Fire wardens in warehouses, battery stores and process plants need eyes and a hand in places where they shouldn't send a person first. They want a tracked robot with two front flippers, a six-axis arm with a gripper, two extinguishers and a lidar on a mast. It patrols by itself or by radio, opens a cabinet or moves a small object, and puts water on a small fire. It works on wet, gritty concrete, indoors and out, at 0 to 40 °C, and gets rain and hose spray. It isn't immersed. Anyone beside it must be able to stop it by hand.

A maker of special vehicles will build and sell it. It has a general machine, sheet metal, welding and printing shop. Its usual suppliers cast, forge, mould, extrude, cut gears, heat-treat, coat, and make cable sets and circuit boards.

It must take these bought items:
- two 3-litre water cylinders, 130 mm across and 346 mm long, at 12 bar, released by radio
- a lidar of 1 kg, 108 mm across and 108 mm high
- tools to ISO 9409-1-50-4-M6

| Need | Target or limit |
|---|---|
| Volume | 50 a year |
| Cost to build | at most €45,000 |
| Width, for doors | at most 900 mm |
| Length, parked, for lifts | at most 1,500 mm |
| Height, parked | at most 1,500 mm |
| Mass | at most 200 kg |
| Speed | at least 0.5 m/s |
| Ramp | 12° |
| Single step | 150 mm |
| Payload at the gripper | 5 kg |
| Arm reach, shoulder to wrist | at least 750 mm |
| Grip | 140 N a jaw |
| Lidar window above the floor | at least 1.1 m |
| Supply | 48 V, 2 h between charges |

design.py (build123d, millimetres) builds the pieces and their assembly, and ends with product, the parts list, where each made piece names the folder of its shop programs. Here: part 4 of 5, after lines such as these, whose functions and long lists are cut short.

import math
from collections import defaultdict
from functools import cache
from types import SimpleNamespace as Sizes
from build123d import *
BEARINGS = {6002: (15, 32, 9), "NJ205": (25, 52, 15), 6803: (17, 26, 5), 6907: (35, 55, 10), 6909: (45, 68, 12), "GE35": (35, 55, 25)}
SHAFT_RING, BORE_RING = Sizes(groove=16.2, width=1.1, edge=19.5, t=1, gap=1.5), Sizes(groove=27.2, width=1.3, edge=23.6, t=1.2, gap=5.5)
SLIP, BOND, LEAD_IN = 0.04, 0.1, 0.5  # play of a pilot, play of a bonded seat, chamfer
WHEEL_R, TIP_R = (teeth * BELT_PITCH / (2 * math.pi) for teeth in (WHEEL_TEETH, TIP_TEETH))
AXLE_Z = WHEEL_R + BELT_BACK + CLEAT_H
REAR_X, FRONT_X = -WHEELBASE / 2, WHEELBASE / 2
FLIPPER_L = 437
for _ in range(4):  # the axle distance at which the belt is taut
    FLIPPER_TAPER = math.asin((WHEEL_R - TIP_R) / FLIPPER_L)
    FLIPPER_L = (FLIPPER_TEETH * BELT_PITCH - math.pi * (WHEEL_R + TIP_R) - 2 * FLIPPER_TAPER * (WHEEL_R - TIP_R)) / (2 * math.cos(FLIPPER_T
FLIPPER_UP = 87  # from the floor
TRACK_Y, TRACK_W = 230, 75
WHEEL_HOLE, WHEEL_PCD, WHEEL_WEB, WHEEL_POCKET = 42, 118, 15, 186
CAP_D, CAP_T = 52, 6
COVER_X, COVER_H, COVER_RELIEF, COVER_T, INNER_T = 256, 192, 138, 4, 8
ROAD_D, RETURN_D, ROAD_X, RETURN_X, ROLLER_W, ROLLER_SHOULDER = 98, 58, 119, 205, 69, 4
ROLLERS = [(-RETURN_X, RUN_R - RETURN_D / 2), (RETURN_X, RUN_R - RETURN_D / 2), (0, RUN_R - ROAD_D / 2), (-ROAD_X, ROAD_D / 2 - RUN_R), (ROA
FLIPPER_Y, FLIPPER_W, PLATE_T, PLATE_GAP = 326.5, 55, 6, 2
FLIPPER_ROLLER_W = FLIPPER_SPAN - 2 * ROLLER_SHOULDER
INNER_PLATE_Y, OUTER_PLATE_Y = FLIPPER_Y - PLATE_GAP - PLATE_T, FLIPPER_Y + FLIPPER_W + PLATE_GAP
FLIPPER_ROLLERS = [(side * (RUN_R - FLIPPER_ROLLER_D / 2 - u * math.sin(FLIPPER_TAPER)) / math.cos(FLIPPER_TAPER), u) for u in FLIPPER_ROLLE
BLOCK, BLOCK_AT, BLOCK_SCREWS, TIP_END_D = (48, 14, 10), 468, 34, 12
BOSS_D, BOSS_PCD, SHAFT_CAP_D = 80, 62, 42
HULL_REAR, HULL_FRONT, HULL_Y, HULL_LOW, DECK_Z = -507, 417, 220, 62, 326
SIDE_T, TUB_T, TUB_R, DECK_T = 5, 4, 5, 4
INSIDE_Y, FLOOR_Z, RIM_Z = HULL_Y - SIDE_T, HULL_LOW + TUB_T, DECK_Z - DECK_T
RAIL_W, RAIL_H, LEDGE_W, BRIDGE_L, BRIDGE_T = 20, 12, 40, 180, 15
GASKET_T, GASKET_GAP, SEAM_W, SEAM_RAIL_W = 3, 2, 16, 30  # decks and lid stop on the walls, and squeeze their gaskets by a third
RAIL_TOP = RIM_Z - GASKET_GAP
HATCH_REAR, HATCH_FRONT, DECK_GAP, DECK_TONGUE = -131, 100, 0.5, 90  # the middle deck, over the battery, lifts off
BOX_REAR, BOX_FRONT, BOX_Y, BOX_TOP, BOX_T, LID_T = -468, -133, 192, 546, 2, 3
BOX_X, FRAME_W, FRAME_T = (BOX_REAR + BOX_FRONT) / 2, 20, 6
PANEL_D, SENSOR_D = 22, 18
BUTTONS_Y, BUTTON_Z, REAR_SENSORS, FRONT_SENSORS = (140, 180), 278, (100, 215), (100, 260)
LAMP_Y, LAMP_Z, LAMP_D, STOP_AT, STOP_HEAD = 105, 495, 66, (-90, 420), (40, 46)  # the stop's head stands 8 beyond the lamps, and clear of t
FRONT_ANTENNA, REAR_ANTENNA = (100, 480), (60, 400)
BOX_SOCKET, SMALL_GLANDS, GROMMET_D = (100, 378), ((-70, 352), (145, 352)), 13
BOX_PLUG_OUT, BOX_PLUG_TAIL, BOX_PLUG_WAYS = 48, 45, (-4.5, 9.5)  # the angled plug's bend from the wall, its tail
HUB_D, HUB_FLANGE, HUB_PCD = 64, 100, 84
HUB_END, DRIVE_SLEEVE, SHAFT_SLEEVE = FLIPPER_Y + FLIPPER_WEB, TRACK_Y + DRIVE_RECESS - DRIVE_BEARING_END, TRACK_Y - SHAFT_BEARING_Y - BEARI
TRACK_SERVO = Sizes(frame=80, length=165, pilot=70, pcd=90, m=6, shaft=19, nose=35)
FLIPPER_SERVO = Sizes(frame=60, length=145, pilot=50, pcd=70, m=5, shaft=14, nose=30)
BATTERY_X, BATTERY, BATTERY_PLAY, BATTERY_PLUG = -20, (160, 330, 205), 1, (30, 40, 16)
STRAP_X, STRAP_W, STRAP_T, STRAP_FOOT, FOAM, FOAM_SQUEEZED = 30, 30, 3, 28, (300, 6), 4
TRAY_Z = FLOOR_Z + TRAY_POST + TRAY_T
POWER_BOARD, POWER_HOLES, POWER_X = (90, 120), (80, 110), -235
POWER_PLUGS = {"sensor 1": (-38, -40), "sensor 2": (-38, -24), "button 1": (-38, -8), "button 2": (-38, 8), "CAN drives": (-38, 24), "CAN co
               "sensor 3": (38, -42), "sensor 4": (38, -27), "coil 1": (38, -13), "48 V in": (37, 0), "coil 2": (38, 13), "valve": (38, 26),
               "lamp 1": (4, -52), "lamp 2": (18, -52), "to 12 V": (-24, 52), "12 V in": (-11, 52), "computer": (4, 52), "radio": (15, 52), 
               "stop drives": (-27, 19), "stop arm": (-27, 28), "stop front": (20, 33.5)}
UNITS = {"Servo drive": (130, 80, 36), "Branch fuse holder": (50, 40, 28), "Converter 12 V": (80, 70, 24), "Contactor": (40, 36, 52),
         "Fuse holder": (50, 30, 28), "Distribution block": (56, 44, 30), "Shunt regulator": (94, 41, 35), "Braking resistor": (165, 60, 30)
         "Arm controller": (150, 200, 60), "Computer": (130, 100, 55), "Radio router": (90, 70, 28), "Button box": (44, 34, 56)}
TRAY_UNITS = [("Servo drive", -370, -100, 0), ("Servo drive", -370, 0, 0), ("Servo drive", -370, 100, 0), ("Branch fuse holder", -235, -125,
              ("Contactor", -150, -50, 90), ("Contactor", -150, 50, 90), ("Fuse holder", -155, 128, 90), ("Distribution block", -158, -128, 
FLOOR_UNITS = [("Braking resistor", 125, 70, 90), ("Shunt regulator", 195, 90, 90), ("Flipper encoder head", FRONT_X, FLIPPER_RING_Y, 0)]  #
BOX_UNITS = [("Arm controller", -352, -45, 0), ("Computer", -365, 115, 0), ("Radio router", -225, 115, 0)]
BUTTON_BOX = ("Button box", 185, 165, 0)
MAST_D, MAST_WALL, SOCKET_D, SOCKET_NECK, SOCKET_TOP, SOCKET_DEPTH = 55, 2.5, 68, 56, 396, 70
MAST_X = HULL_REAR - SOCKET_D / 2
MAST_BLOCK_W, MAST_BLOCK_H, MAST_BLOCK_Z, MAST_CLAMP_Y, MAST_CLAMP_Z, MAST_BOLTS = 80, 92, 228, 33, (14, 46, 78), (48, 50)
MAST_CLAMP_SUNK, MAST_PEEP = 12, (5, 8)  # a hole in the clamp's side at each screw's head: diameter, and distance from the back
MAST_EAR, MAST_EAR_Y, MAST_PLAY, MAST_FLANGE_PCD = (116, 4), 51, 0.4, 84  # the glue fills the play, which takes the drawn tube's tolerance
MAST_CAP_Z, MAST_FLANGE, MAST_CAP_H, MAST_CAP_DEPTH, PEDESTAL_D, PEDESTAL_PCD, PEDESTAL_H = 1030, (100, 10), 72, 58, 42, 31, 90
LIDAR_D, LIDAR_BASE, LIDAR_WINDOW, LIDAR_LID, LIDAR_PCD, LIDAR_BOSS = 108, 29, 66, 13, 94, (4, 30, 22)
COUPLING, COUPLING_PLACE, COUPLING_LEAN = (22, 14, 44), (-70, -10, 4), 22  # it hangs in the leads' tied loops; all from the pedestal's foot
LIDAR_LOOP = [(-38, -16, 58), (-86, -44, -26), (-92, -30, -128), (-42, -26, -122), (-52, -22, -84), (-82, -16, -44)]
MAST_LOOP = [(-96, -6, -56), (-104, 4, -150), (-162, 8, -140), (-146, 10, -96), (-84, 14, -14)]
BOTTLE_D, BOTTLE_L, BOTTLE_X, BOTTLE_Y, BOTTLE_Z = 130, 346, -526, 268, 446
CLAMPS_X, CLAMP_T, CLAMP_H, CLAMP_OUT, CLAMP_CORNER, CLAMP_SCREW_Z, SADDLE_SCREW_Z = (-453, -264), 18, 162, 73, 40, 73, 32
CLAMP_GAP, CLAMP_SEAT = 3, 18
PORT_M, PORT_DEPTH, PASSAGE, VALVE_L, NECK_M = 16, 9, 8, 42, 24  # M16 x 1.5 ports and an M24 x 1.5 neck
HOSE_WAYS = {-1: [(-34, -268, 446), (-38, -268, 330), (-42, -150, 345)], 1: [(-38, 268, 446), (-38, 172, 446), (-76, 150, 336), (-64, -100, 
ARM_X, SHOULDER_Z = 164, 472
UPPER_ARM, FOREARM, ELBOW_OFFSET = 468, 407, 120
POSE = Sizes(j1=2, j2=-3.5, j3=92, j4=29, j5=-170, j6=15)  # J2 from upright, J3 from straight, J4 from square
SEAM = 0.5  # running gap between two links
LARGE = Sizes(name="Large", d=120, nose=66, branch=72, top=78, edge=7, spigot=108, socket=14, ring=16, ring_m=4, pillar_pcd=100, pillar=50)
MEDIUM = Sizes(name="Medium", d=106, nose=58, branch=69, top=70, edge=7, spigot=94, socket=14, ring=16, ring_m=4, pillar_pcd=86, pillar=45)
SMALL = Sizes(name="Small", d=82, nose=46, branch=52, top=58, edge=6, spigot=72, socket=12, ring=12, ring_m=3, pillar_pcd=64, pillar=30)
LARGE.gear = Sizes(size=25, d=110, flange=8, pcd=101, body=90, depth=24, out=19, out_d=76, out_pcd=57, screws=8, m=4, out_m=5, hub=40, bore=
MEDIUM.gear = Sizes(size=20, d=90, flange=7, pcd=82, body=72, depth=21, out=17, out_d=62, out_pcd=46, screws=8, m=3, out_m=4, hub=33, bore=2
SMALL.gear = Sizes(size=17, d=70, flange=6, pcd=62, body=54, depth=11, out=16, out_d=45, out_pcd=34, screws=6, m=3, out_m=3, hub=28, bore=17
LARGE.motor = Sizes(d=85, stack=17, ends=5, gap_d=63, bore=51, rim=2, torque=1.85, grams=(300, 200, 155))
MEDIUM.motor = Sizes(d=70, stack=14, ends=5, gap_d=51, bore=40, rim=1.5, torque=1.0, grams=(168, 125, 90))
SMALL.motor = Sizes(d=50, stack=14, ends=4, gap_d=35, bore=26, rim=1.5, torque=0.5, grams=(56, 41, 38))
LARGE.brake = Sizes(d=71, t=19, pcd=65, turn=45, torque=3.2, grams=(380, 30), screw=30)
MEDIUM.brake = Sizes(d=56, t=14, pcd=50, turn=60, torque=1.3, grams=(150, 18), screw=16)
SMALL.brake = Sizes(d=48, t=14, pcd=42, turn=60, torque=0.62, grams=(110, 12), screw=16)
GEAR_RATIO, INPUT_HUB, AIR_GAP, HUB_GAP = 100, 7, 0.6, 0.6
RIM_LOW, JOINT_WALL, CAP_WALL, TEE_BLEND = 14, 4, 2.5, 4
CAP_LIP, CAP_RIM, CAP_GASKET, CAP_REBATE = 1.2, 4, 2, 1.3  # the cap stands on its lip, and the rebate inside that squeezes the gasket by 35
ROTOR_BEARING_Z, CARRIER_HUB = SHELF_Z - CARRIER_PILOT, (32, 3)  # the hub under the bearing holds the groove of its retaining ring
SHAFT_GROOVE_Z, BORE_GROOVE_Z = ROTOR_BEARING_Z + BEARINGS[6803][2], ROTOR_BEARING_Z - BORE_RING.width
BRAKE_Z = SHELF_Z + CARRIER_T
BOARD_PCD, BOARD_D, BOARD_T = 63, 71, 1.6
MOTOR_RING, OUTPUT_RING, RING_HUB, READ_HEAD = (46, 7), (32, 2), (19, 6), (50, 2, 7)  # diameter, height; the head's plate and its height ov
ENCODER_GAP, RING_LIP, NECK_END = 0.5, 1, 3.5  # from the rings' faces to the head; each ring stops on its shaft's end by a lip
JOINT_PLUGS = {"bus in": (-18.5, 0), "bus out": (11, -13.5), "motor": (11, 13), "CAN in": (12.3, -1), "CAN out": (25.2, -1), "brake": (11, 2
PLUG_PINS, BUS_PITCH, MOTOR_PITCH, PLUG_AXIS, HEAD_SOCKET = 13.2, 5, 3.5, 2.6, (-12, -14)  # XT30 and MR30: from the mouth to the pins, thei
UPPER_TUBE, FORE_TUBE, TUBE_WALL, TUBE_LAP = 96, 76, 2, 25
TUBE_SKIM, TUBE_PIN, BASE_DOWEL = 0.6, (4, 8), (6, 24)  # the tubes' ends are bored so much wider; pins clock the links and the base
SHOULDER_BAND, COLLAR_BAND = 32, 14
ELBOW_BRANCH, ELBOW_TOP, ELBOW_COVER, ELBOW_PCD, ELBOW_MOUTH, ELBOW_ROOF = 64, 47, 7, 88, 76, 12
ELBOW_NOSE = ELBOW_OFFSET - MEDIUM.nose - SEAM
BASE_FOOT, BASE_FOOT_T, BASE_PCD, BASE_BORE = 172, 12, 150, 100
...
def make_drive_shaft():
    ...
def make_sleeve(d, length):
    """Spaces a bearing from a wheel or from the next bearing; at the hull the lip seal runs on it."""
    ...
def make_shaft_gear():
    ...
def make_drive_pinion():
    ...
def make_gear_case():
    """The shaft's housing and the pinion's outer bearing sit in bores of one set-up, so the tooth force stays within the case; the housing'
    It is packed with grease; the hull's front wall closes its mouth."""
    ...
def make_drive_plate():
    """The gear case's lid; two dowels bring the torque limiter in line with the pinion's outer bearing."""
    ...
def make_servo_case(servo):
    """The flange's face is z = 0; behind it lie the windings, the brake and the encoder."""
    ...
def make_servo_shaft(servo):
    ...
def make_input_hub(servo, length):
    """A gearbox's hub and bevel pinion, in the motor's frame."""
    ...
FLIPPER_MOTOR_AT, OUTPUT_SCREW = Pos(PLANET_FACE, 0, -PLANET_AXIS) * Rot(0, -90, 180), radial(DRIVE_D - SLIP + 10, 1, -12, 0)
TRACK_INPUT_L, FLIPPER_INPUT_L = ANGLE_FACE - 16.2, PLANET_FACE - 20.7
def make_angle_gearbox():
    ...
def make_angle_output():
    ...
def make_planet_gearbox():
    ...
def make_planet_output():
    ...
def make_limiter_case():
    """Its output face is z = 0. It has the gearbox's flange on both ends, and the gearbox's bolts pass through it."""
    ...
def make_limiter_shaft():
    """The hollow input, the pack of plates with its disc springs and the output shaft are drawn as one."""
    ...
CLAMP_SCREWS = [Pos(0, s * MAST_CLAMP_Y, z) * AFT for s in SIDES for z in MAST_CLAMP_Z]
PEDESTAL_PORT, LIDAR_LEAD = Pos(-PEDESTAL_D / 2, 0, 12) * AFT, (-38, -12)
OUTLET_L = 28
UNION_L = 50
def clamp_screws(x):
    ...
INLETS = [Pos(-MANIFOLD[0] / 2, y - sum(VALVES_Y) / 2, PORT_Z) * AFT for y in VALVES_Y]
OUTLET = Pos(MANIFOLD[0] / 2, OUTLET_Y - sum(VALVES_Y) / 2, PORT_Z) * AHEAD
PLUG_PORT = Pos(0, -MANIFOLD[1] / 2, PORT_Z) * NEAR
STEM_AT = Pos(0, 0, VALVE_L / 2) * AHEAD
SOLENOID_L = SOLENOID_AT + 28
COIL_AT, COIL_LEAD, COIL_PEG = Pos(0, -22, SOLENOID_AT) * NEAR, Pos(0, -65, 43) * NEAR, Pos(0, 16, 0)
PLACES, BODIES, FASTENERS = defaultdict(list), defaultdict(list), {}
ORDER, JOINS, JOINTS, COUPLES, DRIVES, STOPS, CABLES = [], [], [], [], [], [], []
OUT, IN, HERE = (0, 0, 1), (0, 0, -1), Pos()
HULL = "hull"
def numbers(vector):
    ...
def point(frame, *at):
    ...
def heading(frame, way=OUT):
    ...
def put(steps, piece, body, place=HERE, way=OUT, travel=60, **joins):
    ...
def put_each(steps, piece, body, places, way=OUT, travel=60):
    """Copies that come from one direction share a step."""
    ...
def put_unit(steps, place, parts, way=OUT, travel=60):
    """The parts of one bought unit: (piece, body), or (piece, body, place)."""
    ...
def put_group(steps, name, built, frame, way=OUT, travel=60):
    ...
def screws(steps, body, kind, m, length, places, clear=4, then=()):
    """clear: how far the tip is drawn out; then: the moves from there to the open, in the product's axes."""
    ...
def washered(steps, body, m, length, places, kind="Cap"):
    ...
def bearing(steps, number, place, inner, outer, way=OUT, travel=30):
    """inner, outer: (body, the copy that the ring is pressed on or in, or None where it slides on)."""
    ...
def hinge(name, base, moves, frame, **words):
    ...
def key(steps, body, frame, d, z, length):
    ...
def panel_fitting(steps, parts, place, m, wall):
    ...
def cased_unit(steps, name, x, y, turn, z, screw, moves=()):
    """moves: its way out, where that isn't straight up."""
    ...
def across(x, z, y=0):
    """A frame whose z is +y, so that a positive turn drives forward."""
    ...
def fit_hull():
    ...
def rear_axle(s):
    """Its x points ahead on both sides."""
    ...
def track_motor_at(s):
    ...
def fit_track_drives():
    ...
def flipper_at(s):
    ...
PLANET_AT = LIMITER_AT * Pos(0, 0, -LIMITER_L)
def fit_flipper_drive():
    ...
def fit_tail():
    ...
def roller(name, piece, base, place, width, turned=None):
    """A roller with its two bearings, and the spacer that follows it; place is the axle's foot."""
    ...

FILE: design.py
def fit_track(s, side):
    plate_at, built = side_at(s, 0, AXLE_Z, HULL_Y), []
    axles_at = [plate_at * Pos(x, y, INNER_T) for x, y in ROLLERS]
    put(built, "Track inner plate", HULL, plate_at)
    put_each(built, "Track axle", HULL, axles_at[3:])
    screws(built, HULL, "Sunk", 8, 20, [p * Pos(0, 0, -INNER_T) * FLIP for p in axles_at[3:]])
    put_group(ORDER, f"{side} inner plate", built, plate_at)
    put_each(ORDER, "Track axle", HULL, axles_at[:3])
    screws(ORDER, HULL, "Cap", 8, 25, [p * Pos(0, 0, -INNER_T - SIDE_T) * FLIP for p in axles_at[:3]], clear=48)
    rollers = [roller(f"{side} roller {n}", "Return roller" if n < 3 else "Road wheel", HULL, place, ROLLER_W) for n, place in enumerate(axles_at, 1)]
    rear, track = rear_axle(s), f"{side} track"
    key(ORDER, track, rear, *DRIVE_KEYS[1])
    drive_wheel = put(ORDER, "Drive wheel", track, rear * Pos(0, 0, TRACK_Y), travel=90)
    put(ORDER, "Wheel cap", track, rear * Pos(0, 0, TRACK_Y + TRACK_W - CAP_T))
    washered(ORDER, track, 8, 20, [rear * Pos(0, 0, TRACK_Y + TRACK_W)], "Black cap")
    front, body, built = side_at(s, FRONT_X, AXLE_Z, 0), f"{side} hub", []
    hub = put(built, "Hollow hub", body, front)
    bearing(built, 6907, front * Pos(0, 0, TRACK_Y), ("flippers", None), (body, hub), IN)
    put(built, "Hub sleeve", "flippers", front * Pos(0, 0, TRACK_Y + BEARINGS[6907][2]), travel=120)
    bearing(built, 6907, front * Pos(0, 0, HUB_END - BEARINGS[6907][2]), ("flippers", None), (body, hub))
    front_wheel = put(built, "Front wheel", body, front * Pos(0, 0, TRACK_Y), IN, 90)
    screws(built, body, "Cap", 6, 30, [p * FLIP for p in on(front, circle_of(HUB_PCD, 6, TRACK_Y + TRACK_W - WHEEL_WEB))])
    put_group(ORDER, body, built, front, travel=170)
    belt = put(ORDER, "Track belt", HULL, Pos(REAR_X, s * (TRACK_Y + TRACK_W / 2), AXLE_Z) * NEAR, "wound")  # endless: it goes on with the drive wheel lying in it and the drive slid forward
    cover_at = side_at(s, 0, AXLE_Z, TRACK_Y + TRACK_W)
    put(ORDER, "Track cover", HULL, cover_at)
    washered(ORDER, HULL, 8, 20, [cover_at * Pos(x, y, COVER_T) for x, y in ROLLERS], "Black cap")
    hinge(body, "flippers", body, across(FRONT_X, AXLE_Z, s * (TRACK_Y + HUB_END) / 2))  # it rides on the flippers' shaft, but its belt keeps it from swinging with them
    COUPLES.append({"follows": body, "drive": track, "between": [front_wheel, drive_wheel], "belt": belt})
    COUPLES.extend({"follows": f"{side} roller {n}", "drive": track, "between": [shell, drive_wheel], "belt": belt} for n, shell in enumerate(rollers, 1))


def tension_block(steps, place):
    put(steps, "Tension block", "flippers", place, travel=30)
    screws(steps, "flippers", "Black cap", 4, 12, on(place, block_screws(BLOCK[2] - 4)))
    screws(steps, "flippers", "Black cap", 4, 45, [place * Pos(0, BLOCK[1] / 2, BLOCK[2] / 2) * Rot(-90, 0, 0)])


def fit_flipper(s, side):
    frame, front, hub, built = flipper_at(s), side_at(s, FRONT_X, AXLE_Z, 0), f"{side} hub", []
    inner, outer = frame * Pos(0, 0, INNER_PLATE_Y), frame * Pos(0, 0, OUTER_PLATE_Y)
    axles_at, tip_at = [inner * Pos(x, y, PLATE_T) for x, y in FLIPPER_ROLLERS], inner * Pos(0, FLIPPER_L, PLATE_T)
    put(built, "Flipper inner plate", "flippers", inner)
    put(built, "Flipper bush", "flippers", inner, travel=20)
    put_each(built, "Flipper axle", "flippers", axles_at)
    washered(built, "flippers", 6, 16, [p * Pos(0, 0, -PLATE_T) * FLIP for p in axles_at], "Black cap")
    put(built, "Tip axle", "flippers", tip_at)
    tension_block(built, inner * Pos(0, BLOCK_AT, 0) * Rot(0, 180, 0))
    put_group(ORDER, f"{side} flipper frame", built, frame, travel=100)
    root = put(ORDER, "Flipper wheel", hub, front * Pos(0, 0, FLIPPER_Y), travel=80)
    washered(ORDER, hub, 6, 35, on(front, circle_of(HUB_PCD, 6, HUB_END, 30)))
    put(ORDER, "Flipper boss", "flippers", frame)
    put(ORDER, "Shaft cap", "flippers", outer, travel=20)
    screws(ORDER, "flippers", "Black sunk", 8, 20, [outer * Pos(0, 0, PLATE_T)])
    wheels = {f"{side} flipper roller {n}": roller(f"{side} flipper roller {n}", "Flipper roller", "flippers", place, FLIPPER_ROLLER_W) for n, place in enumerate(axles_at, 1)}
    belt_at = Pos(FRONT_X, s * (FLIPPER_Y + FLIPPER_W / 2), AXLE_Z) * NEAR * Rot(0, 0, FLIPPER_UP)
    in_mesh = belt_at * Pos(FLIPPER_L, 0, -FLIPPER_W / 2) * Rot(0, 0, -math.degrees(FLIPPER_PHASE / TIP_R))
    wheels[f"{side} tip"] = roller(f"{side} tip", "Tip wheel", "flippers", tip_at, FLIPPER_ROLLER_W, turned=in_mesh)
    belt = put(ORDER, "Flipper belt", "flippers", belt_at, "wound")  # endless: it goes on with the tip wheel lying in it and the tip axle slid back
    put(ORDER, "Flipper outer plate", "flippers", outer)
    washered(ORDER, "flippers", 8, 25, on(outer, circle_of(BOSS_PCD, 6, PLATE_T, 30)), "Black cap")
    washered(ORDER, "flippers", 6, 16, [outer * Pos(x, y, PLATE_T) for x, y in FLIPPER_ROLLERS], "Black cap")
    tension_block(ORDER, outer * Pos(0, BLOCK_AT, PLATE_T))
    COUPLES.extend({"follows": name, "drive": hub, "between": [shell, root], "belt": belt} for name, shell in wheels.items())


def fit_supply():
    put_each(ORDER, "Tray post", HULL, TRAY_FEET, travel=280)
    screws(ORDER, HULL, "Button", 6, 12, [p * FLIP for p in level(TRAY_FEET, HULL_LOW)])
    built, board_feet = [], on(Pos(POWER_X, 0, TRAY_Z), grid(*POWER_HOLES))
    put(built, "Electronics tray", HULL)
    for unit in TRAY_UNITS:
        cased_unit(built, *unit, TRAY_Z, 8)
    put_each(built, "Standoff M3x8", HULL, board_feet, travel=20)
    put(built, "Power board", HULL, Pos(POWER_X, 0, TRAY_Z + 8))
    screws(built, HULL, "Cap", 3, 6, level(board_feet, TRAY_Z + 8 + BOARD_T))
    put_group(ORDER, "tray", built, HERE, travel=170)
    screws(ORDER, HULL, "Cap", 6, 12, level(TRAY_FEET, TRAY_Z))
    put(ORDER, "Arm bridge", HULL)
    screws(ORDER, HULL, "Sunk", 6, 25, BRIDGE_SCREWS)
    put(ORDER, "Seam rail", HULL)
    screws(ORDER, HULL, "Sunk", 5, 20, SEAM_SCREWS)
    put(ORDER, "Deck gasket", HULL, Pos(0, 0, RAIL_TOP), travel=30)
    put(ORDER, "Rear deck", HULL, travel=30)
    built = []
    put(built, "Front deck", HULL)
    for place in FRONT_STOPS:
        panel_fitting(built, ["Stop button", "Stop button head"], place, PANEL_D, DECK_T)
    put_group(ORDER, "front deck", built, HERE, travel=80)
    screws(ORDER, HULL, "Sunk", 4, 16, deck_screws(HULL_REAR, HATCH_REAR) + deck_screws(HATCH_FRONT, HULL_FRONT))


def fit_battery():
    """It goes in last. To change it, the arm's cable is unplugged at both ends, the hoses are unscrewed, the two thin leads are laid aside, and the hatch and two straps come off."""
    put(ORDER, "Battery", HULL, Pos(BATTERY_X, 0, FLOOR_Z), [(0, 0, 340), (0, -480, 0)])
    for n, x in enumerate((-STRAP_X, STRAP_X), 1):
        built, place = [], Pos(BATTERY_X + x, 0, FLOOR_Z + RAIL_H) * Rot(0, 0, 90)
        strap = put(built, "Battery strap", HULL, place)
        put(built, "Foam strip", HULL, place * Pos(0, 0, STRAP_H), IN, 210, glue=strap)
        put_group(ORDER, f"strap {n}", built, HERE, [(0, 0, 330), (0, -480, 0)])
    screws(ORDER, HULL, "Cap", 5, 12, [p * Pos(0, 0, STRAP_T) for p in STRAP_SCREWS])
    put(ORDER, "Battery hatch", HULL, HERE, [(0, -480, 0)])
    ORDER[-1]["turn"] = {"at": [HATCH_REAR, 0, DECK_Z], "axis": [0, -1, 0], "angle": 20}  # its rear edge lies under the box's glands
    screws(ORDER, HULL, "Sunk", 4, 16, deck_screws(HATCH_REAR, HATCH_FRONT))
    for kind, place in zip(("Arm", "Signal", "Box"), (*on(BASE_AT * PLUG_AT, ARM_SOCKETS), BOX_SOCKET_AT)):
        put(ORDER, f"{kind} plug", HULL, place, travel=30, press=f"{kind} socket-1")  # pushed in and locked by its own ring
    for place in [bottle_at(s) * BOTTLE_UNION for s in SIDES] + [MANIFOLD_AT * inlet * Pos(0, 0, VALVE_L) for inlet in INLETS]:
        put(ORDER, "Hose union", HULL, place, travel=20)


def clamp_at(s, x):
    return Plane((x - CLAMP_T / 2, s * BOTTLE_Y, BOTTLE_Z), x_dir=(0, s, 0), z_dir=(1, 0, 0)).location


def fit_box():
    built, lid_at, foot_at = [], Pos(BOX_X, 0, BOX_TOP), Pos(BOX_X, 0, DECK_Z + GASKET_GAP + FRAME_T)
    shell = put(built, "Box shell", HULL)
    back = put(built, "Box back", HULL, way=(-1, 0, 0), weld=shell)  # TIG, dressed flush
    put(built, "Box frame", HULL, foot_at, IN, weld=[shell, back])  # both frames are welded from inside the box
    put(built, "Box frame", HULL, lid_at * Pos(0, 0, -LID_T - GASKET_GAP), weld=[shell, back])
    for s in SIDES:
        put_each(built, "Bottle saddle", HULL, [clamp_at(s, x) for x in CLAMPS_X], (1, 0, 0))
        screws(built, HULL, "Cap", 6, 12, [p * Pos(0, 0, -BOX_T) * FLIP for p in SADDLE_SCREWS if p.position.Y * s > 0], 25, [(30, 0, 0), (0, 0, 200)])
    for place in LAMPS:
        panel_fitting(built, ["Lamp base", "Lamp lens"], place, PANEL_D, BOX_T)
    panel_fitting(built, ["Stop button", "Stop button head"], STOP_BUTTON, PANEL_D, BOX_T)
    panel_fitting(built, ["Box socket"], BOX_SOCKET_AT, 32, BOX_T)
    for place in BOX_GLANDS:
        panel_fitting(built, ["Gland M16"], place, 16, BOX_T)
    for place in ANTENNAS:
        panel_fitting(built, ["Antenna"], place, 16, BOX_T)
    for unit in BOX_UNITS:
        cased_unit(ORDER, *unit, DECK_Z, 8)
    put(ORDER, "Box gasket", HULL, Pos(BOX_X, 0, DECK_Z), travel=80)
    put_group(ORDER, "box", built, HERE, travel=80)
    for s in SIDES:  # driven through the same holes in the top frame
        screws(ORDER, HULL, "Cap", 4, 12, [p for p in on(foot_at, FRAME_SCREWS) if p.position.Y * s > 0], 70, [(0, -s * 25, 0), (0, 0, 160)])
    put(ORDER, "Box gasket", HULL, lid_at * Pos(0, 0, -LID_T - GASKET_GAP), travel=30)
    put(ORDER, "Box lid", HULL, lid_at)
    screws(ORDER, HULL, "Sunk", 3, 10, on(lid_at, LID_SCREWS))
    cased_unit(ORDER, *BUTTON_BOX, DECK_Z, 16)


def bottle_at(s):
    return Pos(BOTTLE_X, s * BOTTLE_Y, BOTTLE_Z) * ALONG_X


BOTTLE_UNION = Pos(0, 0, BOTTLE_L + 14 + OUTLET_L)


def fit_extinguishers():
    for s in SIDES:
        bottle = put(ORDER, "Extinguisher", HULL, bottle_at(s), (0, s, 0), 100)
        put(ORDER, "Extinguisher outlet", HULL, bottle_at(s) * Pos(0, 0, BOTTLE_L + 14), travel=20)
        for x in CLAMPS_X:
            put(ORDER, "Bottle clamp", HULL, clamp_at(s, x), (1, 0, 0), 90, clamp=bottle)
            screws(ORDER, HULL, "Cap", 6, 30, on(clamp_at(s, x), clamp_screws(CLAMP_SEAT)))
    built = []
    put(built, "Manifold", HULL, MANIFOLD_AT)
    put(built, "Screw plug", HULL, MANIFOLD_AT * PLUG_PORT, travel=12)
    for side, place in zip(SIDES.values(), on(MANIFOLD_AT, INLETS)):
        pair = put_unit(built, place, [("Shut-off valve", HULL), ("Shut-off valve handle", f"{side} valve", place * STEM_AT)], travel=20)
        hinge(f"{side} valve", HULL, f"{side} valve", place * STEM_AT, range=[0, 90], holds_by=pair)
    outlet = MANIFOLD_AT * OUTLET
    put_unit(built, outlet, [("Solenoid valve", HULL), ("Solenoid valve coil", HULL, outlet * COIL_AT), ("Coil nut", HULL, outlet * COIL_AT * Pos(0, 0, 58))], travel=20)
    put(built, "Nozzle", HULL, outlet * Pos(0, 0, SOLENOID_L), travel=20)
    put_group(ORDER, "valves", built, HERE, [(0, 0, 2), (0, -30, 0), (0, 0, 100)])
    screws(ORDER, HULL, "Cap", 4, 55, on(MANIFOLD_AT, MANIFOLD_SCREWS))


MAST_AT = Pos(MAST_X, 0, MAST_BLOCK_Z)
PEDESTAL_AT = Pos(MAST_X, 0, MAST_CAP_Z + MAST_CAP_H)
COUPLING_AT = PEDESTAL_AT * Pos(COUPLING_PLACE) * Rot(0, COUPLING_LEAN, 0)

def fit_mast():
    holder = put(ORDER, "Mast socket", HULL, MAST_AT, (-1, 0, 0))
    put(ORDER, "Mast clamp", HULL, MAST_AT, (-1, 0, 0), clamp=holder)
    screws(ORDER, HULL, "Black cap", 5, 30, on(MAST_AT * Pos(MAST_CLAMP_SUNK - SOCKET_D / 2, 0, 0), CLAMP_SCREWS))
    tube = put(ORDER, "Mast tube", HULL, Pos(MAST_X, 0, SOCKET_TOP - SOCKET_DEPTH), travel=90, glue=holder)
    built, cap_at, lidar_at = [], Pos(MAST_X, 0, MAST_CAP_Z), PEDESTAL_AT * Pos(0, 0, PEDESTAL_H)
    pedestal = put(built, "Lidar pedestal", HULL, PEDESTAL_AT)
    put(built, "Grommet", HULL, PEDESTAL_AT * PEDESTAL_PORT, travel=12, press=pedestal)
    put_unit(built, lidar_at, [("Lidar base", HULL), ("Lidar window", HULL), ("Lidar lid", HULL), ("Lidar gland", HULL)])
    screws(built, HULL, "Black cap", 4, 12, [p * FLIP for p in on(lidar_at, circle_of(LIDAR_PCD, 3, -7))])
    put(built, "Mast cap", HULL, cap_at, IN, glue=tube)
    screws(built, HULL, "Cap", 4, 25, [p * FLIP for p in on(cap_at, circle_of(PEDESTAL_PCD, 4, MAST_CAP_DEPTH, 45))])
    screws(built, HULL, "Button", 4, 8, [p * FLIP for p in on(cap_at, circle_of(MAST_FLANGE_PCD, 4))])
    put_group(ORDER, "mast head", built, HERE, travel=80)
    put(ORDER, "Lidar coupling", HULL, COUPLING_AT, (-1, 0, 0))
    for piece, (start, end), share in (("Lead plug", MAST_LOOP[:2], 0.28), ("Lead tie", MAST_LOOP[3:], 0.8)):
        along = Vector(end) - Vector(start)
        put(ORDER, piece, HULL, PEDESTAL_AT * Plane(Vector(start) + along * share, z_dir=along).location, IN, 10)


# The joints' frames, from the base out
WRIST_STEP = SMALL.nose + SEAM + SMALL.branch
BASE_AT = Pos(ARM_X, 0, DECK_Z)
J1 = Pos(ARM_X, 0, SHOULDER_Z) * Rot(0, 0, 90 + POSE.j1)
J2 = J1 * Pos(LARGE.branch + SEAM + LARGE.nose, 0, 0) * ALONG_X * Rot(0, 0, 180 + POSE.j2)
J3 = J2 * Pos(UPPER_ARM, 0, 0) * Rot(0, 0, 180)
ELBOW_AT = J2 * Pos(UPPER_ARM, 0, -ELBOW_OFFSET) * Rot(0, 0, POSE.j3) * FLIP
J4 = ELBOW_AT * Pos(FOREARM, 0, 0) * Rot(0, 0, 180)
J5 = ELBOW_AT * Pos(FOREARM, 0, -WRIST_STEP) * Rot(0, 0, POSE.j4 - 90) * AFT
J6 = J5 * Pos(0, 0, -WRIST_STEP) * Rot(0, 0, 90 + POSE.j5) * AFT
TOOL_AT = J6 * Pos(0, 0, -SMALL.nose - SEAM) * FLIP * Rot(0, 0, POSE.j6)
GRIPPER_AT = TOOL_AT * Pos(0, 0, TOOL_LENGTH)
HEAD_AT = GRIPPER_AT * Pos(0, 0, GRIP_BODY)


def joint_module(name, size, frame, case, out, mouth):
    """Builds one joint aside. case carries its housing and out its output; mouth is the socket that the output plugs into."""
    built, core, gear, rotor, kind = [], [], size.gear, f"{name} rotor", size.name
    flange_at = mouth * Pos(0, 0, SEAM) * FLIP
    output_at, stack_at = flange_at * FLIP * Pos(0, 0, size.nose), frame * Pos(0, 0, size.stack_z)
    housing = put(built, f"{kind} joint housing", case, frame)
    stator, _ = put_unit(built, stack_at, [(f"{kind} motor stator", case), (f"{kind} motor windings", case)], IN, 90)
    JOINS.append([stator, housing, "glue"])
    _, output, wave = put_unit(core, frame, [(f"{kind} reducer case", case), (f"{kind} reducer output", out, output_at), (f"{kind} reducer wave generator", rotor)])
    shaft = put(core, f"{kind} rotor shaft", rotor, frame, travel=30)
    screws(core, rotor, "Set", 4, 6, on(frame, radial(gear.bore + 11, 2, size.hub_z - INPUT_HUB / 2, 0)))
    magnets = put(core, f"{kind} motor rotor", rotor, stack_at, glue=shaft)
    put_group(built, f"{name} core", core, frame, IN, 120)
    screws(built, case, "Black cap", gear.m, gear.flange + 2 * gear.m if gear.m == 4 else 12, [p * FLIP for p in on(frame, reducer_screws(size, size.seat_z - gear.flange))])
    put(built, f"{kind} seam seal", case, frame * Pos(0, 0, -size.nose), IN, 20, press=housing)
    pressed = []
    flange = put(pressed, f"{kind} output flange", out, flange_at)
    put(pressed, f"{kind} cable guide", out, flange_at * Pos(0, 0, 6 - RING_LIP) * FLIP, travel=20, press=flange)
    put_group(built, f"{name} output", pressed, flange_at, travel=140)
    screws(built, out, "Black cap", gear.out_m, 16 if gear.out_m == 5 else 12, on(flange_at, circle_of(gear.out_pcd, gear.screws, 6)))
    carried = []
    carrier = put(carried, f"{kind} bearing carrier", case, frame)
    bearing(carried, 6803, frame * Pos(0, 0, ROTOR_BEARING_Z), (rotor, shaft), (case, carrier), IN, 20)
    put(carried, "Retaining ring 26", case, frame * Pos(0, 0, ROTOR_BEARING_Z - BORE_RING.t), IN, 10, snap=carrier)
    put_group(built, f"{name} carrier", carried, frame, travel=70)  # a sleeve presses the inner ring on, through the carrier's lip
    put(built, "Retaining ring 17", rotor, frame * Pos(0, 0, SHAFT_GROOVE_Z), travel=70, snap=shaft)
    put_unit(built, frame * Pos(0, 0, BRAKE_Z), [(f"{kind} brake body", case), (f"{kind} brake disc", rotor)])
    if size is LARGE:
        put(built, "Board ring", case, frame * Pos(0, 0, BRAKE_Z + size.brake.t), travel=30)
    screws(built, case, "Cap", 3, size.brake.screw, on(frame, brake_screws(size, size.post_z if size is LARGE else BRAKE_Z + size.brake.t - 3)))
    rings_at = frame * Pos(0, 0, size.encoder_z)
    put(built, "Motor encoder ring", rotor, rings_at, travel=40)
    screws(built, rotor, "Set", 3, 6, on(rings_at, MOTOR_RING_SCREW), clear=12)
    put(built, "Output encoder ring", out, rings_at, travel=40)
    screws(built, out, "Set", 3, 3, on(rings_at, OUTPUT_RING_SCREW))
    put_each(built, f"Standoff M3x{size.pillar}", case, on(frame, pillars(size, BRAKE_Z)))
    put_each(built, f"Standoff M3x{size.post}", case, [frame * p * Rot(0, 0, 30) for p in board_posts(size.post_z)])
    put(built, "Encoder head", case, frame * Pos(0, 0, size.head_z), travel=40)
    put(built, "Joint board", case, frame * Pos(0, 0, size.board_z), travel=40)
    screws(built, case, "Cap", 3, 14, on(frame, board_posts(size.board_z + BOARD_T)))
    capped, shift = [], CAP_REBATE / 2 * math.tan(math.radians(size.slant))  # the rebate's wall leans to the rim
    cap = put(capped, f"{kind} joint cap", case, frame)
    put(capped, f"{kind} cap gasket", case, frame * rim_plane(size).location * Pos(shift, 0, CAP_REBATE - CAP_GASKET), IN, 20, glue=cap)
    put_group(built, f"{name} cap", capped, frame, travel=70)
    screws(built, case, "Cap", 3, 12, on(frame, pillars(size, size.top - 3.5)))
    hinge(rotor, case, rotor, frame)
    COUPLES.append({"follows": rotor, "drive": name, "ratio": -GEAR_RATIO, "between": [wave, output], "unit": True})
    DRIVES.append({"joint": name, "by": [stator, magnets], "rated": gear.rated, "peak": gear.peak, "speed": 180, "brake": True})
    return built


def screw_ring(steps, body, size, mouth):
    screws(steps, body, "Sunk", size.ring_m, 3 * size.ring_m + (size.ring_m == 3), on(mouth, ring_screws(size, 0)))


def branch(frame, length):
    return frame * ALONG_X * Pos(0, 0, length)


def fit_link(steps, body, start, end, collars, tube, d, bands):
    """A tube with a collar bonded into each end, between two sockets. A pin through each lap, pressed before the glue sets, keeps the two axes parallel."""
    built = []
    first = put(built, collars[0], body, start)
    pipe = put(built, tube, body, start * Pos(0, 0, bands[0]), glue=first)
    last = put(built, collars[1], body, end, IN, glue=pipe)
    for collar, frame, band in zip((first, last), (start, end), bands):
        put(built, "Dowel pin 4x8", body, frame * tube_pin(d, band + TUBE_LAP / 2) * Pos(0, 0, -TUBE_PIN[1]), travel=15, press=collar)
    put_group(steps, body + " tube", built, start, travel=30)


def fit_arm():
    for place in on(BASE_AT, BASE_DOWELS):
        put(ORDER, "Dowel pin 6x24", HULL, place * Pos(0, 0, 8 - BASE_DOWEL[1]), travel=30, press="Arm bridge-1")
    put(ORDER, "Arm base", HULL, BASE_AT)
    screws(ORDER, HULL, "Black cap", 8, 30, [p * Pos(0, 0, BASE_FOOT_T) for p in BASE_SCREWS])
    plug_at = BASE_AT * PLUG_AT
    put(ORDER, "Plug block", HULL, plug_at, travel=30)
    for piece, place in zip(("Arm socket", "Signal socket"), on(plug_at, ARM_SOCKETS)):
        put(ORDER, piece, HULL, place, travel=30)
    for length, places in ((25, INNER_SCREWS), (12, OUTER_SCREWS)):
        screws(ORDER, HULL, "Cap", 4, length, on(plug_at * Pos(0, 0, 3), places))
    arm, foot = [], BASE_AT * Pos(0, 0, BASE_H)
    for name, frame, case, out, mouth, limits in (("J1", J1, "shoulder", HULL, foot, (180, POSE.j1)), ("J2", J2, "upper arm", "shoulder", branch(J1, LARGE.branch), (90, POSE.j2))):
        put_group(arm, name, joint_module(name, LARGE, frame, case, out, mouth), mouth, travel=30)
        hinge(name, out, case, frame * Pos(0, 0, -LARGE.nose + 8), range=[-limits[0] - limits[1], limits[0] - limits[1]])
    screw_ring(arm, "shoulder", LARGE, branch(J1, LARGE.branch))
    start, end, elbow_mouth = branch(J2, LARGE.branch), branch(J3, MEDIUM.branch), ELBOW_AT * FLIP * Pos(0, 0, ELBOW_NOSE)
    fit_link(arm, "upper arm", start * Rot(0, 0, 180), end * Rot(0, 0, 180), ("Shoulder collar", "Elbow collar"), "Upper arm tube", UPPER_TUBE, (SHOULDER_BAND, COLLAR_BAND))
    screw_ring(arm, "upper arm", LARGE, start)
    put_group(arm, "J3", joint_module("J3", MEDIUM, J3, "upper arm", "forearm", elbow_mouth), end, IN, 30)
    screw_ring(arm, "upper arm", MEDIUM, end)
    hinge("J3", "upper arm", "forearm", J3 * Pos(0, 0, -MEDIUM.nose + 8), range=[-160 - POSE.j3, 160 - POSE.j3])
    put(arm, "Elbow", "forearm", ELBOW_AT, travel=30)
    screw_ring(arm, "forearm", MEDIUM, elbow_mouth)
    put(arm, "Elbow cover", "forearm", ELBOW_AT * Pos(0, 0, ELBOW_TOP), travel=20)
    screws(arm, "forearm", "Cap", 4, 8, on(ELBOW_AT, circle_of(ELBOW_PCD, 4, ELBOW_TOP + ELBOW_COVER - 4, 45)))
    start, end = branch(ELBOW_AT, ELBOW_BRANCH), branch(J4, SMALL.branch)
    fit_link(arm, "forearm", start, end, ("Forearm collar", "Forearm collar"), "Forearm tube", FORE_TUBE, (COLLAR_BAND, COLLAR_BAND))
    screw_ring(arm, "forearm", SMALL, start)
    for name, frame, case, out, mouth, limits, axis in (("J4", J4, "forearm", "wrist 1", branch(J5, SMALL.branch), (100, POSE.j4), HERE), ("J5", J5, "wrist 1", "wrist 2", branch(J6, SMALL.branch), (180, POSE.j5), HERE),
                                                        ("J6", J6, "wrist 2", "hand", TOOL_AT * FLIP, (360, POSE.j6), FLIP)):
        put_group(arm, name, joint_module(name, SMALL, frame, case, out, mouth), branch(frame, 0), IN, 30)
        screw_ring(arm, case, SMALL, branch(frame, SMALL.branch))
        hinge(name, case, out, frame * Pos(0, 0, -SMALL.nose + 8) * axis, range=[-limits[0] - limits[1], limits[0] - limits[1]])
    flange = put(arm, "Tool flange", "hand", TOOL_AT, travel=30)
    screw_ring(arm, "hand", SMALL, TOOL_AT * FLIP)
    put(arm, "Tool socket", "hand", TOOL_AT * TOOL_PORT, travel=20)
    put(arm, "Dowel pin 6x12", "hand", GRIPPER_AT * Pos(ISO_PCD / 2, 0, -7), travel=15, press=flange)  # an m6 pin in a reamed hole
    put_group(ORDER, "arm", arm, HERE)
    screw_ring(ORDER, HULL, LARGE, foot)


def fit_gripper():
    put(ORDER, "Gripper adapter", "hand", GRIPPER_AT, travel=20)
    screws(ORDER, "hand", "Cap", 6, 16, on(GRIPPER_AT, circle_of(ISO_PCD, 4, ADAPTER_T - 6.5, 45)))
    built, drive, motor_at = [], [], HEAD_AT * Pos(0, 0, RACK_Z - HEAD_FLOOR)
    pinion_at = HEAD_AT * Pos(0, 0, RACK_Z + 0.5)
    put(built, "Gripper head", "hand", HEAD_AT)
    motor = put_unit(drive, motor_at, [("Gripper motor", "hand"), ("Gripper motor shaft", "gripper pinion")])
    key(drive, "gripper pinion", motor_at, *GRIP_KEY)
    pinion = put(drive, "Gripper pinion", "gripper pinion", pinion_at, travel=30)
    screws(drive, "gripper pinion", "Set", 3, 3, on(pinion_at, radial(GRIP_KEY[0] - SLIP + 6, 1, -PINION_HUB / 2, 0)))
    put_group(built, "gripper drive", drive, HEAD_AT, IN)
    screws(built, "hand", "Sunk", 3, 12, on(HEAD_AT, circle_of(GRIP_MOTOR_PCD, 4, RACK_Z, 45)))
    jaws = {f"jaw {n}": HEAD_AT * Rot(0, 0, turn) * Pos(0, 0, RACK_Z) for n, turn in ((1, 0), (2, 180))}
    racks = {jaw: put(built, "Jaw rack", jaw, place, travel=30) for jaw, place in jaws.items()}
    cover = put(built, "Gripper cover", "hand", HEAD_AT * Pos(0, 0, HEAD_H), travel=20)
    screws(built, "hand", "Black sunk", 3, 10, on(HEAD_AT, grid(*HEAD_SCREWS, HEAD_H + HEAD_COVER)))
    per_degree = math.radians(PINION_TEETH / 2)
    hinge("gripper", "hand", "gripper pinion", pinion_at, range=[0, JAW_STROKE / per_degree])
    for jaw, place in jaws.items():
        finger = put(built, "Finger", jaw, place * Pos(0, 0, POST_TOP), travel=20)
        put(built, "Finger pad", jaw, place * Pos(0, 0, POST_TOP), (-1, 0, 0), 10, glue=finger)
        screws(built, jaw, "Black cap", 3, 10, on(place, finger_screws(POST_TOP + FINGER_FOOT)))
        JOINTS.append({"name": jaw, "type": "slide", "on": "hand", "moves": jaw, "at": point(place, JAW_OPEN / 2, POST_Y, RACK_H / 2), "axis": heading(place, (-1, 0, 0)), "range": [0, JAW_STROKE]})
        COUPLES.append({"follows": jaw, "drive": "gripper", "ratio": per_degree, "between": [racks[jaw], pinion]})
        STOPS.extend({"joint": jaw, "at": at, "between": [racks[jaw], cover]} for at in (0, JAW_STROKE))
    # 140 N a jaw after friction: on the rubber pads, over four times the payload's weight. The spring brake keeps the grip when a stop button cuts the supply.
    DRIVES.append({"joint": "gripper", "by": motor, "rated": 3, "peak": 4, "speed": 330, "brake": True})
    put(built, "Gripper body", "hand", GRIPPER_AT, IN, 110)
    screws(built, "hand", "Cap", 4, 12, [p * FLIP for p in on(GRIPPER_AT, circle_of(HEAD_PCD, 4, GRIP_BODY - 5, 45))])
    put(built, "Gripper gland", "hand", GRIPPER_AT * GRIP_PORT, travel=15)
    put_group(ORDER, "gripper", built, GRIPPER_AT, travel=30)
    screws(ORDER, "hand", "Sunk", 4, 10, on(GRIPPER_AT, grip_screws(GRIP_D - 0.6)))
    put(ORDER, "Tool plug", "hand", TOOL_AT * TOOL_PORT * Pos(0, 0, TOOL_SOCKET[2]), travel=15)
    put(ORDER, "Cable tag", "hand", TOOL_AT * TOOL_PORT * Pos(0, 0, 54), travel=20)


fit_hull()
fit_track_drives()
fit_flipper_drive()
fit_tail()
for sign, word in SIDES.items():
    fit_track(sign, word)
    fit_flipper(sign, word)
fit_supply()
fit_box()
fit_arm()
fit_gripper()
fit_extinguishers()
fit_mast()
fit_battery()


# ================================================================ cables and hoses
BEND = 3.3  # least radius, in diameters
SHEATH, RED, SIGNAL, YELLOW = "black rubber", "#b01c1c plastic", "#8b8e93 plastic", "#d8b41c plastic"


def cable(d, finish, corners, radius=0):
    """corners: (body, point). It runs straight from one to the next, and rounds each as widely as radius and the legs allow."""
    points = [Vector(*p) for _, p in corners]
    legs = [b - a for a, b in zip(points, points[1:])]
    turns = [0, *(math.radians(a.get_angle(b)) for a, b in zip(legs, legs[1:])), 0]
    halves = [math.tan(turn / 2) for turn in turns]
    stations = [(corners[0][0], points[0], legs[0])]
    for k in range(1, len(legs)):
        body, before, after = corners[k][0], legs[k - 1].normalized(), legs[k].normalized()
        if turns[k] < 0.02:
            stations.append((body, points[k], before))
            continue
        r = min(max(radius, BEND * d), legs[k - 1].length / (halves[k - 1] + halves[k]), legs[k].length / (halves[k] + halves[k + 1]))
        crown = points[k] + (after - before).normalized() * r * (1 / math.cos(turns[k] / 2) - 1)
        stations += [(body, points[k] - before * r * halves[k], before), (body, crown, before + after), (body, points[k] + after * r * halves[k], after)]
    stations.append((corners[-1][0], points[-1], legs[-1]))
    apart = [a for a, b in zip(stations, stations[1:]) if (b[1] - a[1]).length > 0.5] + stations[-1:]
    CABLES.append({"d": d, "finish": finish, "through": [[body, numbers(at), numbers(way.normalized())] for body, at, way in apart]})


def way(body, frame, *corners):
    return [(body, point(frame, *corner)) for corner in corners]


def wire_arm():
    """The bus, two wires of 2.5 mm2 and a signal lead with the CAN pair and the brakes' release line, goes from board to board: through the middle of each joint, and through the window beside its carrier.
    Each wire is threaded first, and then gets its second plug."""
    joints = [(J1, LARGE, "shoulder"), (J2, LARGE, "upper arm"), (J3, MEDIUM, "upper arm"), (J4, SMALL, "forearm"), (J5, SMALL, "wrist 1"), (J6, SMALL, "wrist 2")]
    plus, minus, pair = (Sizes(d=d, finish=finish, plug=plug, pin=pin, down=down, lane=lane) for d, finish, plug, pin, down, lane in
                         ((2.8, RED, "bus", BUS_PITCH / 2, 0, 0), (2.8, SHEATH, "bus", -BUS_PITCH / 2, 0, -3), (2.5, SIGNAL, "CAN", 0, 1.5, 3)))

    def middle(n, wire):
        frame, size, case = joints[n - 1]
        (mouth, y), top = JOINT_PLUGS[wire.plug + " in"], size.board_z + BOARD_T + PLUG_AXIS
        return way(case, frame, (mouth, y + wire.pin, top), (wire.down, y + wire.pin, top), (wire.down, wire.pin, 0))

    def window(n, wire):
        frame, size, case = joints[n - 1]
        (mouth, y), x, top = JOINT_PLUGS[wire.plug + " out"], size.gear.body / 2 + JOINT_WALL + 2.5, size.board_z + BOARD_T + PLUG_AXIS
        return way(case, frame, (mouth, y + wire.pin, top), (x - 1.5 * (wire is not pair), y + wire.pin, top), (x, wire.lane, 22), (x, wire.lane, 0))

    for wire in (plus, minus, pair):
        y = PLUG_Y if wire is pair else wire.lane - PLUG_Y
        for corners in (way(HULL, BASE_AT, (-PLUG_FACE, y, PLUG_Z), (-PLUG_FACE / 2, y, PLUG_Z), (wire.down, wire.pin, PLUG_Z)) + middle(1, wire)[::-1], window(1, wire) + middle(2, wire)[::-1],
                        window(2, wire) + window(3, wire)[::-1], middle(3, wire) + way("forearm", ELBOW_AT, (0, wire.lane, 0)) + window(4, wire)[::-1],
                        middle(4, wire) + window(5, wire)[::-1], middle(5, wire) + window(6, wire)[::-1]):
            cable(wire.d, wire.finish, corners)
    # The tool's lead is four loose cores behind a 1 A fuse; their slack loop in the flange takes up a turn either way.
    cable(pair.d, SHEATH, middle(6, pair) + way("hand", TOOL_AT, *TOOL_LOOP) + way("hand", TOOL_AT * TOOL_PORT, (0, 0, -TOOL_SOCKET[1])))
    cable(4.5, SHEATH, way("hand", TOOL_AT * TOOL_PORT, (0, 0, TOOL_SOCKET[2] - 7), (0, 0, 42), (0, 0, 100))
          + way("hand", GRIPPER_AT * GRIP_PORT, (0, 0, 92), (0, 0, 14), (0, 0, GRIP_PORT.position.X + GRIP_MOTOR_D / 2)), 45)
    for frame, size, case in joints:
        x, end, top = size.throat / 2 - 3.4, size.stack_z + size.motor.stack + size.motor.ends, size.board_z + BOARD_T + PLUG_AXIS
        rim, back, (mouth, lane) = size.brake.d / 2 + 6, BRAKE_Z + size.brake.t, JOINT_PLUGS["motor"]
        toward_plug = lambda r, z: (*(v * r / math.hypot(*JOINT_PLUGS["brake"]) for v in JOINT_PLUGS["brake"]), z)
        plug = (*JOINT_PLUGS["brake"], size.board_z)
        if size is SMALL:  # its leads pass under the brake
            cable(1.8, RED, way(case, frame, (x, 0, end), (x, 0, 13.4), (rim, 0, 15), (rim, 0, back), (rim, lane, top), (mouth, lane, top)))
            cable(1.5, SHEATH, way(case, frame, toward_plug(size.brake.d / 2, back - 6), (*plug[:2], back - 6), plug))
        else:
            cable(3, RED, way(case, frame, (x + 0.4, 0, end), (x + 0.4, 0, back - 4), (36, lane, top), (mouth, lane, top)))
            cable(1.5, SHEATH, way(case, frame, toward_plug(24.8, back), toward_plug(24.8, size.head_z - 6), plug) if size is LARGE else way(case, frame, toward_plug(26.5, back), plug))
        cable(1.5, SIGNAL, way(case, frame, (*HEAD_SOCKET, size.head_z + READ_HEAD[1] + 1.5), (*JOINT_PLUGS["encoder"], size.board_z - 1.5)))


def unit_at(name, n=0):
    return [Pos(x, y, z) * Rot(0, 0, turn) for units, z in ((TRAY_UNITS, TRAY_Z), (FLOOR_UNITS, FLOOR_Z), (BOX_UNITS, DECK_Z)) for unit, x, y, turn in units if unit == name][n]


def outlet(name, y, n=0):
    """A place in a unit's row of sockets, its z pointing out."""
    length, _, height = UNITS[name]
    return unit_at(name, n) * Pos(length / 2 - 4, y, height / 2 + 2) * AHEAD


def stud(name, x, y=0, n=0):
    return unit_at(name, n) * Pos(x, y, UNITS[name][2])


def header(name):
    return Pos(POWER_X, 0, TRAY_Z + 8 + BOARD_T) * Pos(*POWER_PLUGS[name], 0)


def tail(place, length, y=0):
    return place * Pos(0, y, -length) * FLIP


def lead(d, finish, start, end, low, lane=None, high=None, reach=0, round_by=()):
    """From one terminal to another at the height low, past the places round_by; with a lane it rises there through the deck, to the height high."""
    out = BEND * d + (4 if d < 6 else 1)
    a, b = point(start, 0, 0, reach or out), point(end, 0, 0, out)
    corners = [point(start, 0, 0, 0), a, (*a[:2], low), *[(*p, low) for p in round_by], *([(*lane, low), (*lane, high)] if lane else []), (*b[:2], high or low), b, point(end, 0, 0, 0)]
    upright = [corner for corner, frame in ((a, start), (b, end)) if heading(frame)[2] > 0.99]
    kept = [c for c, after in zip(corners, corners[1:]) if c not in upright and math.dist(c, after) > 1] + corners[-1:]
    cable(d, finish, [(HULL, c) for c in kept])


def wire_hull():  # all
    plug_z, isolator, charger = FLOOR_Z + BATTERY[2] + BATTERY_PLUG[2] / 2, *REAR_FITTINGS[2:]
    battery = Pos(BATTERY_X - BATTERY[0] / 2, 0, plug_z) * AFT
    block, branch_fuse = lambda x, y=0: stud("Distribution block", x, y), lambda x, y: stud("Branch fuse holder", x, y)
    past_battery = lambda y, front: [(front, y), (BATTERY_X - BATTERY[0] / 2 - 35, y)]  # along the wall, so that the battery lifts out
    lead(8, RED, battery * Pos(0, 10), stud("Fuse holder", 15), plug_z)
    lead(8, RED, stud("Fuse holder", -15), tail(isolator, 40, -5), BUTTON_Z)
    lead(8, RED, tail(isolator, 40, 5), stud("Contactor", 10, n=1), BUTTON_Z)
    lead(8, RED, stud("Contactor", -10, n=1), stud("Contactor", 10), 266)
    lead(8, RED, stud("Contactor", -10), block(-20, -10), 266)
    lead(8, SHEATH, battery * Pos(0, -10), block(20, -10), plug_z)
    lead(4, RED, tail(charger, 28, 4), branch_fuse(-15, -10), BUTTON_Z)
    lead(4, RED, branch_fuse(15, -10), stud("Fuse holder", -15, 9), 288)
    lead(4, SHEATH, tail(charger, 28, -4), block(20, 10), BUTTON_Z)
    lead(4, RED, stud("Contactor", 10, 9, 1), branch_fuse(-15, 10), 256)
    lead(3, RED, branch_fuse(15, 10), header("48 V in") * Pos(0, 2.5), 250)
    lead(3, SHEATH, block(-20, 10), header("48 V in") * Pos(0, -2.5), 246)
    lead(3, RED, stud("Contactor", -10, 9, 1), branch_fuse(-15, 0), 260)
    lead(3, RED, branch_fuse(15, 0), header("precharge") * Pos(4, 0), 242)
    lead(3, RED, header("precharge") * Pos(-4, 0), block(10, -10), 252)
    lead(7, SHEATH, stud("Shunt regulator", -30), block(20), 280, round_by=past_battery(-204, 195))
    lead(7, SHEATH, stud("Shunt regulator", 30), stud("Braking resistor", 50), 130)
    motors = [(track_motor_at(-1), TRACK_SERVO, 53), (PLANET_AT * FLIPPER_MOTOR_AT * Rot(0, 0, 180), FLIPPER_SERVO, 50), (track_motor_at(1) * Rot(0, 0, 180), TRACK_SERVO, 53)]
    for n, (place, sizes, reach) in enumerate(motors):
        sockets = place * Pos(0, sizes.frame / 2 + 4, 28 - sizes.length) * FLIP
        lead(7, SHEATH, block(10 * n - 10, 10), outlet("Servo drive", -20, n), 248 + 7 * n)
        for d, finish, x, y, low in ((7, "#d9731a plastic", -5, 0, 270), (5, "#2f7d46 plastic", 5, 17, 262)):
            if sizes is FLIPPER_SERVO:  # its leads leave aft and upward, and turn to the wall at the height that they reach
                turn_x, _, turn_z = point(sockets, x, 0, reach := 10 * d - 15)
                lead(d, finish, sockets * Pos(x, 0), outlet("Servo drive", y, n), turn_z, reach=reach, round_by=past_battery(-204, turn_x))
            else:
                lead(d, finish, sockets * Pos(x, 0), outlet("Servo drive", y, n), low, reach=reach)
    head = unit_at("Flipper encoder head") * Pos(-UNITS["Flipper encoder head"][0] / 2, 0, 16) * AFT
    lead(4, "#2f7d46 plastic", head, outlet("Servo drive", 5, 1), 234, reach=24, round_by=past_battery(-204, 332))
    lead(3, YELLOW, header("stop drives"), outlet("Servo drive", -25), 240)
    lead(3, YELLOW, outlet("Servo drive", -15), outlet("Servo drive", -25, 1), 224)
    lead(3, YELLOW, outlet("Servo drive", -15, 1), outlet("Servo drive", -25, 2), 224)
    lead(3, YELLOW, header("stop arm"), outlet("Arm controller", -25), 284, (-250, -60), 412)
    lead(3, SIGNAL, outlet("Servo drive", 24, 2), outlet("Servo drive", 24, 1), 232)
    lead(3, SIGNAL, outlet("Servo drive", 21, 1), outlet("Servo drive", 24), 228)
    lead(3, SIGNAL, outlet("Servo drive", 21), header("CAN drives"), 236)
    lead(4, SHEATH, outlet("Converter 12 V", -20), header("to 12 V"), 232, reach=14)
    lead(4, SHEATH, outlet("Converter 12 V", 20), header("12 V in"), 238, reach=14)
    for n in (0, 1):
        lead(3, SHEATH, stud("Contactor", 0, 12, n), header(f"coil {n + 1}"), 244)
        lead(4, SIGNAL, tail(REAR_FITTINGS[n], 34), header(f"button {n + 1}"), BUTTON_Z)
        lead(4, SHEATH, header(f"lamp {n + 1}"), tail(LAMPS[n], 18), 288, (-243, -98 + 6 * n), LAMP_Z)
    for n, place in enumerate(SENSORS, 1):
        around = past_battery(math.copysign(211, place.position.Y), 280) if place.position.X > 0 else ()
        lead(4, SIGNAL, tail(place, 42), header(f"sensor {n}"), FRONT_SENSORS[1], round_by=around)
    lead(5, YELLOW, header("stop"), tail(STOP_BUTTON, 45), 282, (-243, -84), STOP_AT[1])
    right, left = FRONT_STOPS  # one lead along the left wall, and one from button to button
    cable(5, YELLOW, way(HULL, header("stop front"), (0, 0, 0), (0, 0, 26), (40, 0, 26), (40, 170, 26)) + [(HULL, (250, 204, 250))] + way(HULL, tail(left, 45, 5), (0, 0, 31), (0, 0, 0)))
    cable(5, YELLOW, way(HULL, tail(left, 45, -5), (0, 0, 0), (0, 0, 31)) + [(HULL, (340, 140, 250)), (HULL, (340, -140, 250))] + way(HULL, tail(right, 45), (0, 0, 31), (0, 0, 0)))
    lead(7, SHEATH, block(0, -10), outlet("Arm controller", -20), 280, (-190, -95), 420)
    lead(5, SHEATH, header("computer"), outlet("Computer", -20), 276, (-232, -98), 430)
    lead(4, SHEATH, header("radio"), outlet("Radio router", -20), 272, (-222, -98), 438)
    lead(3, SIGNAL, header("CAN computer"), outlet("Computer", -3), 292, (-212, -98), 446)
    lead(5, "#2b5aa8 plastic", outlet("Arm controller", -3), outlet("Computer", 3), 404)
    lead(5, "#2b5aa8 plastic", outlet("Computer", 17), outlet("Radio router", 0), 396)
    for place, y in zip(ANTENNAS, (17, 23)):
        lead(2.8, SHEATH, tail(place, 14), outlet("Radio router", y), REAR_ANTENNA[1])

def wire_outside():
    loose = lambda *corners: [(HULL, corner) for corner in corners]
    (valve_gland, box_gland), port_z = BOX_GLANDS, MAST_PORT.position.Z
    for d, place, length, straight, bend, aside, cores, pin in zip((18, 8), on(BASE_AT * PLUG_AT, ARM_SOCKETS), (ARM_PLUG_L, SIGNAL_PLUG_L), (22, 26), (32, 24), BOX_PLUG_WAYS, (7, 5), (17, 23)):
        out = BOX_PLUG_OUT + aside
        cable(d, SHEATH, way(HULL, place, (0, 0, length), (0, 0, length + straight)) + way(HULL, BOX_SOCKET_AT, (0, -BOX_PLUG_TAIL - bend, out), (0, -BOX_PLUG_TAIL, out)), 90)
        cable(cores, SHEATH, way(HULL, BOX_SOCKET_AT, (0, aside, -14), (0, aside, -90 + 2 * aside)) + way(HULL, outlet("Arm controller", pin), (0, 0, 50 + 2 * aside), (0, 0, 0)))
    _, x, y, _ = BUTTON_BOX
    cable(7, SHEATH, loose((x - 22, y, DECK_Z + 32), (x - 130, y, DECK_Z + 42)) + way(HULL, box_gland, (0, 0, 60), (0, 0, -34), (-70, 0, -34))
          + loose((-225, -48, 422)) + way(HULL, outlet("Arm controller", 3), (0, 0, 56), (0, 0, 0)), 23)
    cable(5, SHEATH, way(HULL, MANIFOLD_AT * OUTLET * COIL_AT * COIL_LEAD, (0, 0, 0), (0, 0, 30)) + loose((150, -178, DECK_Z + 3), (-10, -150, DECK_Z + 3))
          + way(HULL, valve_gland, (0, 0, 50), (0, 0, -62)) + loose((BOX_FRONT - 62, SMALL_GLANDS[0][0], 256)) + way(HULL, header("valve"), (0, 0, 66), (0, 0, 0)), 20)
    for s, inlet in zip(SIDES, on(MANIFOLD_AT, INLETS)):
        cable(16, "stainless steel", way(HULL, bottle_at(s) * BOTTLE_UNION, (0, 0, UNION_L)) + loose(*HOSE_WAYS[s]) + way(HULL, inlet, (0, 0, VALVE_L + UNION_L + 24), (0, 0, VALVE_L + UNION_L)), 120)
    cable(6, SHEATH, way(HULL, PEDESTAL_AT, (*LIDAR_LEAD, PEDESTAL_H - 14), *LIDAR_LOOP) + way(HULL, COUPLING_AT, (5, 0, -20), (5, 0, 0)), 60)
    cable(8, SIGNAL, way(HULL, COUPLING_AT, (-5, 0, 0), (-5, 0, -20)) + way(HULL, PEDESTAL_AT, *MAST_LOOP) + way(HULL, PEDESTAL_AT * PEDESTAL_PORT, (0, 0, 24), (0, 0, -PEDESTAL_D / 2 - 6))
          + loose((MAST_X + 6, 0, MAST_CAP_Z), (MAST_X - 12, 0, port_z + 60), (MAST_X - 12, 0, port_z), (HULL_REAR + 50, 0, port_z), (HULL_REAR + 120, 0, 298), (-204, -84, 298), (-204, -84, 458))
          + way(HULL, outlet("Computer", 23), (-102, 0, 28), (0, 0, 28), (0, 0, 0)))


wire_arm()
wire_hull()
wire_outside()


def copies(piece, shape):
    return [place * shape for place in PLACES[piece]]


if __name__ == "__main__":
    assembly = Compound(children=[
        *copies("Hull tub", make_hull_tub()),  # Hull tub
        *copies("Hull side", make_hull_side()),  # Hull side
        *copies("Bridge ledge", make_bridge_ledge()),  # Bridge ledge
        *copies("Rail ledge", make_rail_ledge()),  # Rail ledge
        *copies("Side rail", make_side_rail()),  # Side rail
        *copies("Wall rib", make_wall_rib()),  # Wall rib
        *copies("Floor rail", make_floor_rail()),  # Floor rail
        *copies("End rail", make_end_rail()),  # End rail
        *copies("Drive shaft", make_drive_shaft()),  # Drive shaft
        *copies("Drive housing", make_drive_housing()),  # Drive housing
        *copies("Track gearbox case", make_angle_gearbox()),  # Track gearbox case
        *copies("Track gearbox output", make_angle_output()),  # Track gearbox output
        *copies("Track gearbox input", make_input_hub(TRACK_SERVO, TRACK_INPUT_L)),  # Track gearbox input
        *copies("Track servo case", make_servo_case(TRACK_SERVO)),  # Track servo case
        *copies("Track servo shaft", make_servo_shaft(TRACK_SERVO)),  # Track servo shaft
        *copies("Lip seal 32x47", make_lip_seal(32, 47, 7)),  # Lip seal 32x47
        *copies("Drive sleeve", make_sleeve(25, DRIVE_SLEEVE)),  # Drive sleeve
        *copies("Drive plate", make_drive_plate()),  # Drive plate
        *copies("Torque limiter case", make_limiter_case()),  # Torque limiter case
        *copies("Torque limiter shaft", make_limiter_shaft()),  # Torque limiter shaft
        *copies("Flipper gearbox case", make_planet_gearbox()),  # Flipper gearbox case
        *copies("Flipper gearbox output", make_planet_output()),  # Flipper gearbox output
        *copies("Flipper gearbox input", make_input_hub(FLIPPER_SERVO, FLIPPER_INPUT_L)),  # Flipper gearbox input
        *copies("Flipper servo case", make_servo_case(FLIPPER_SERVO)),  # Flipper servo case
        *copies("Flipper servo shaft", make_servo_shaft(FLIPPER_SERVO)),  # Flipper servo shaft
        *copies("Drive pinion", make_drive_pinion()),  # Drive pinion
        *copies("Wheel cap", make_wheel_cap()),  # Wheel cap
        *copies("Shaft gear", make_shaft_gear()),  # Shaft gear
        *copies("Gear case", make_gear_case()),  # Gear case
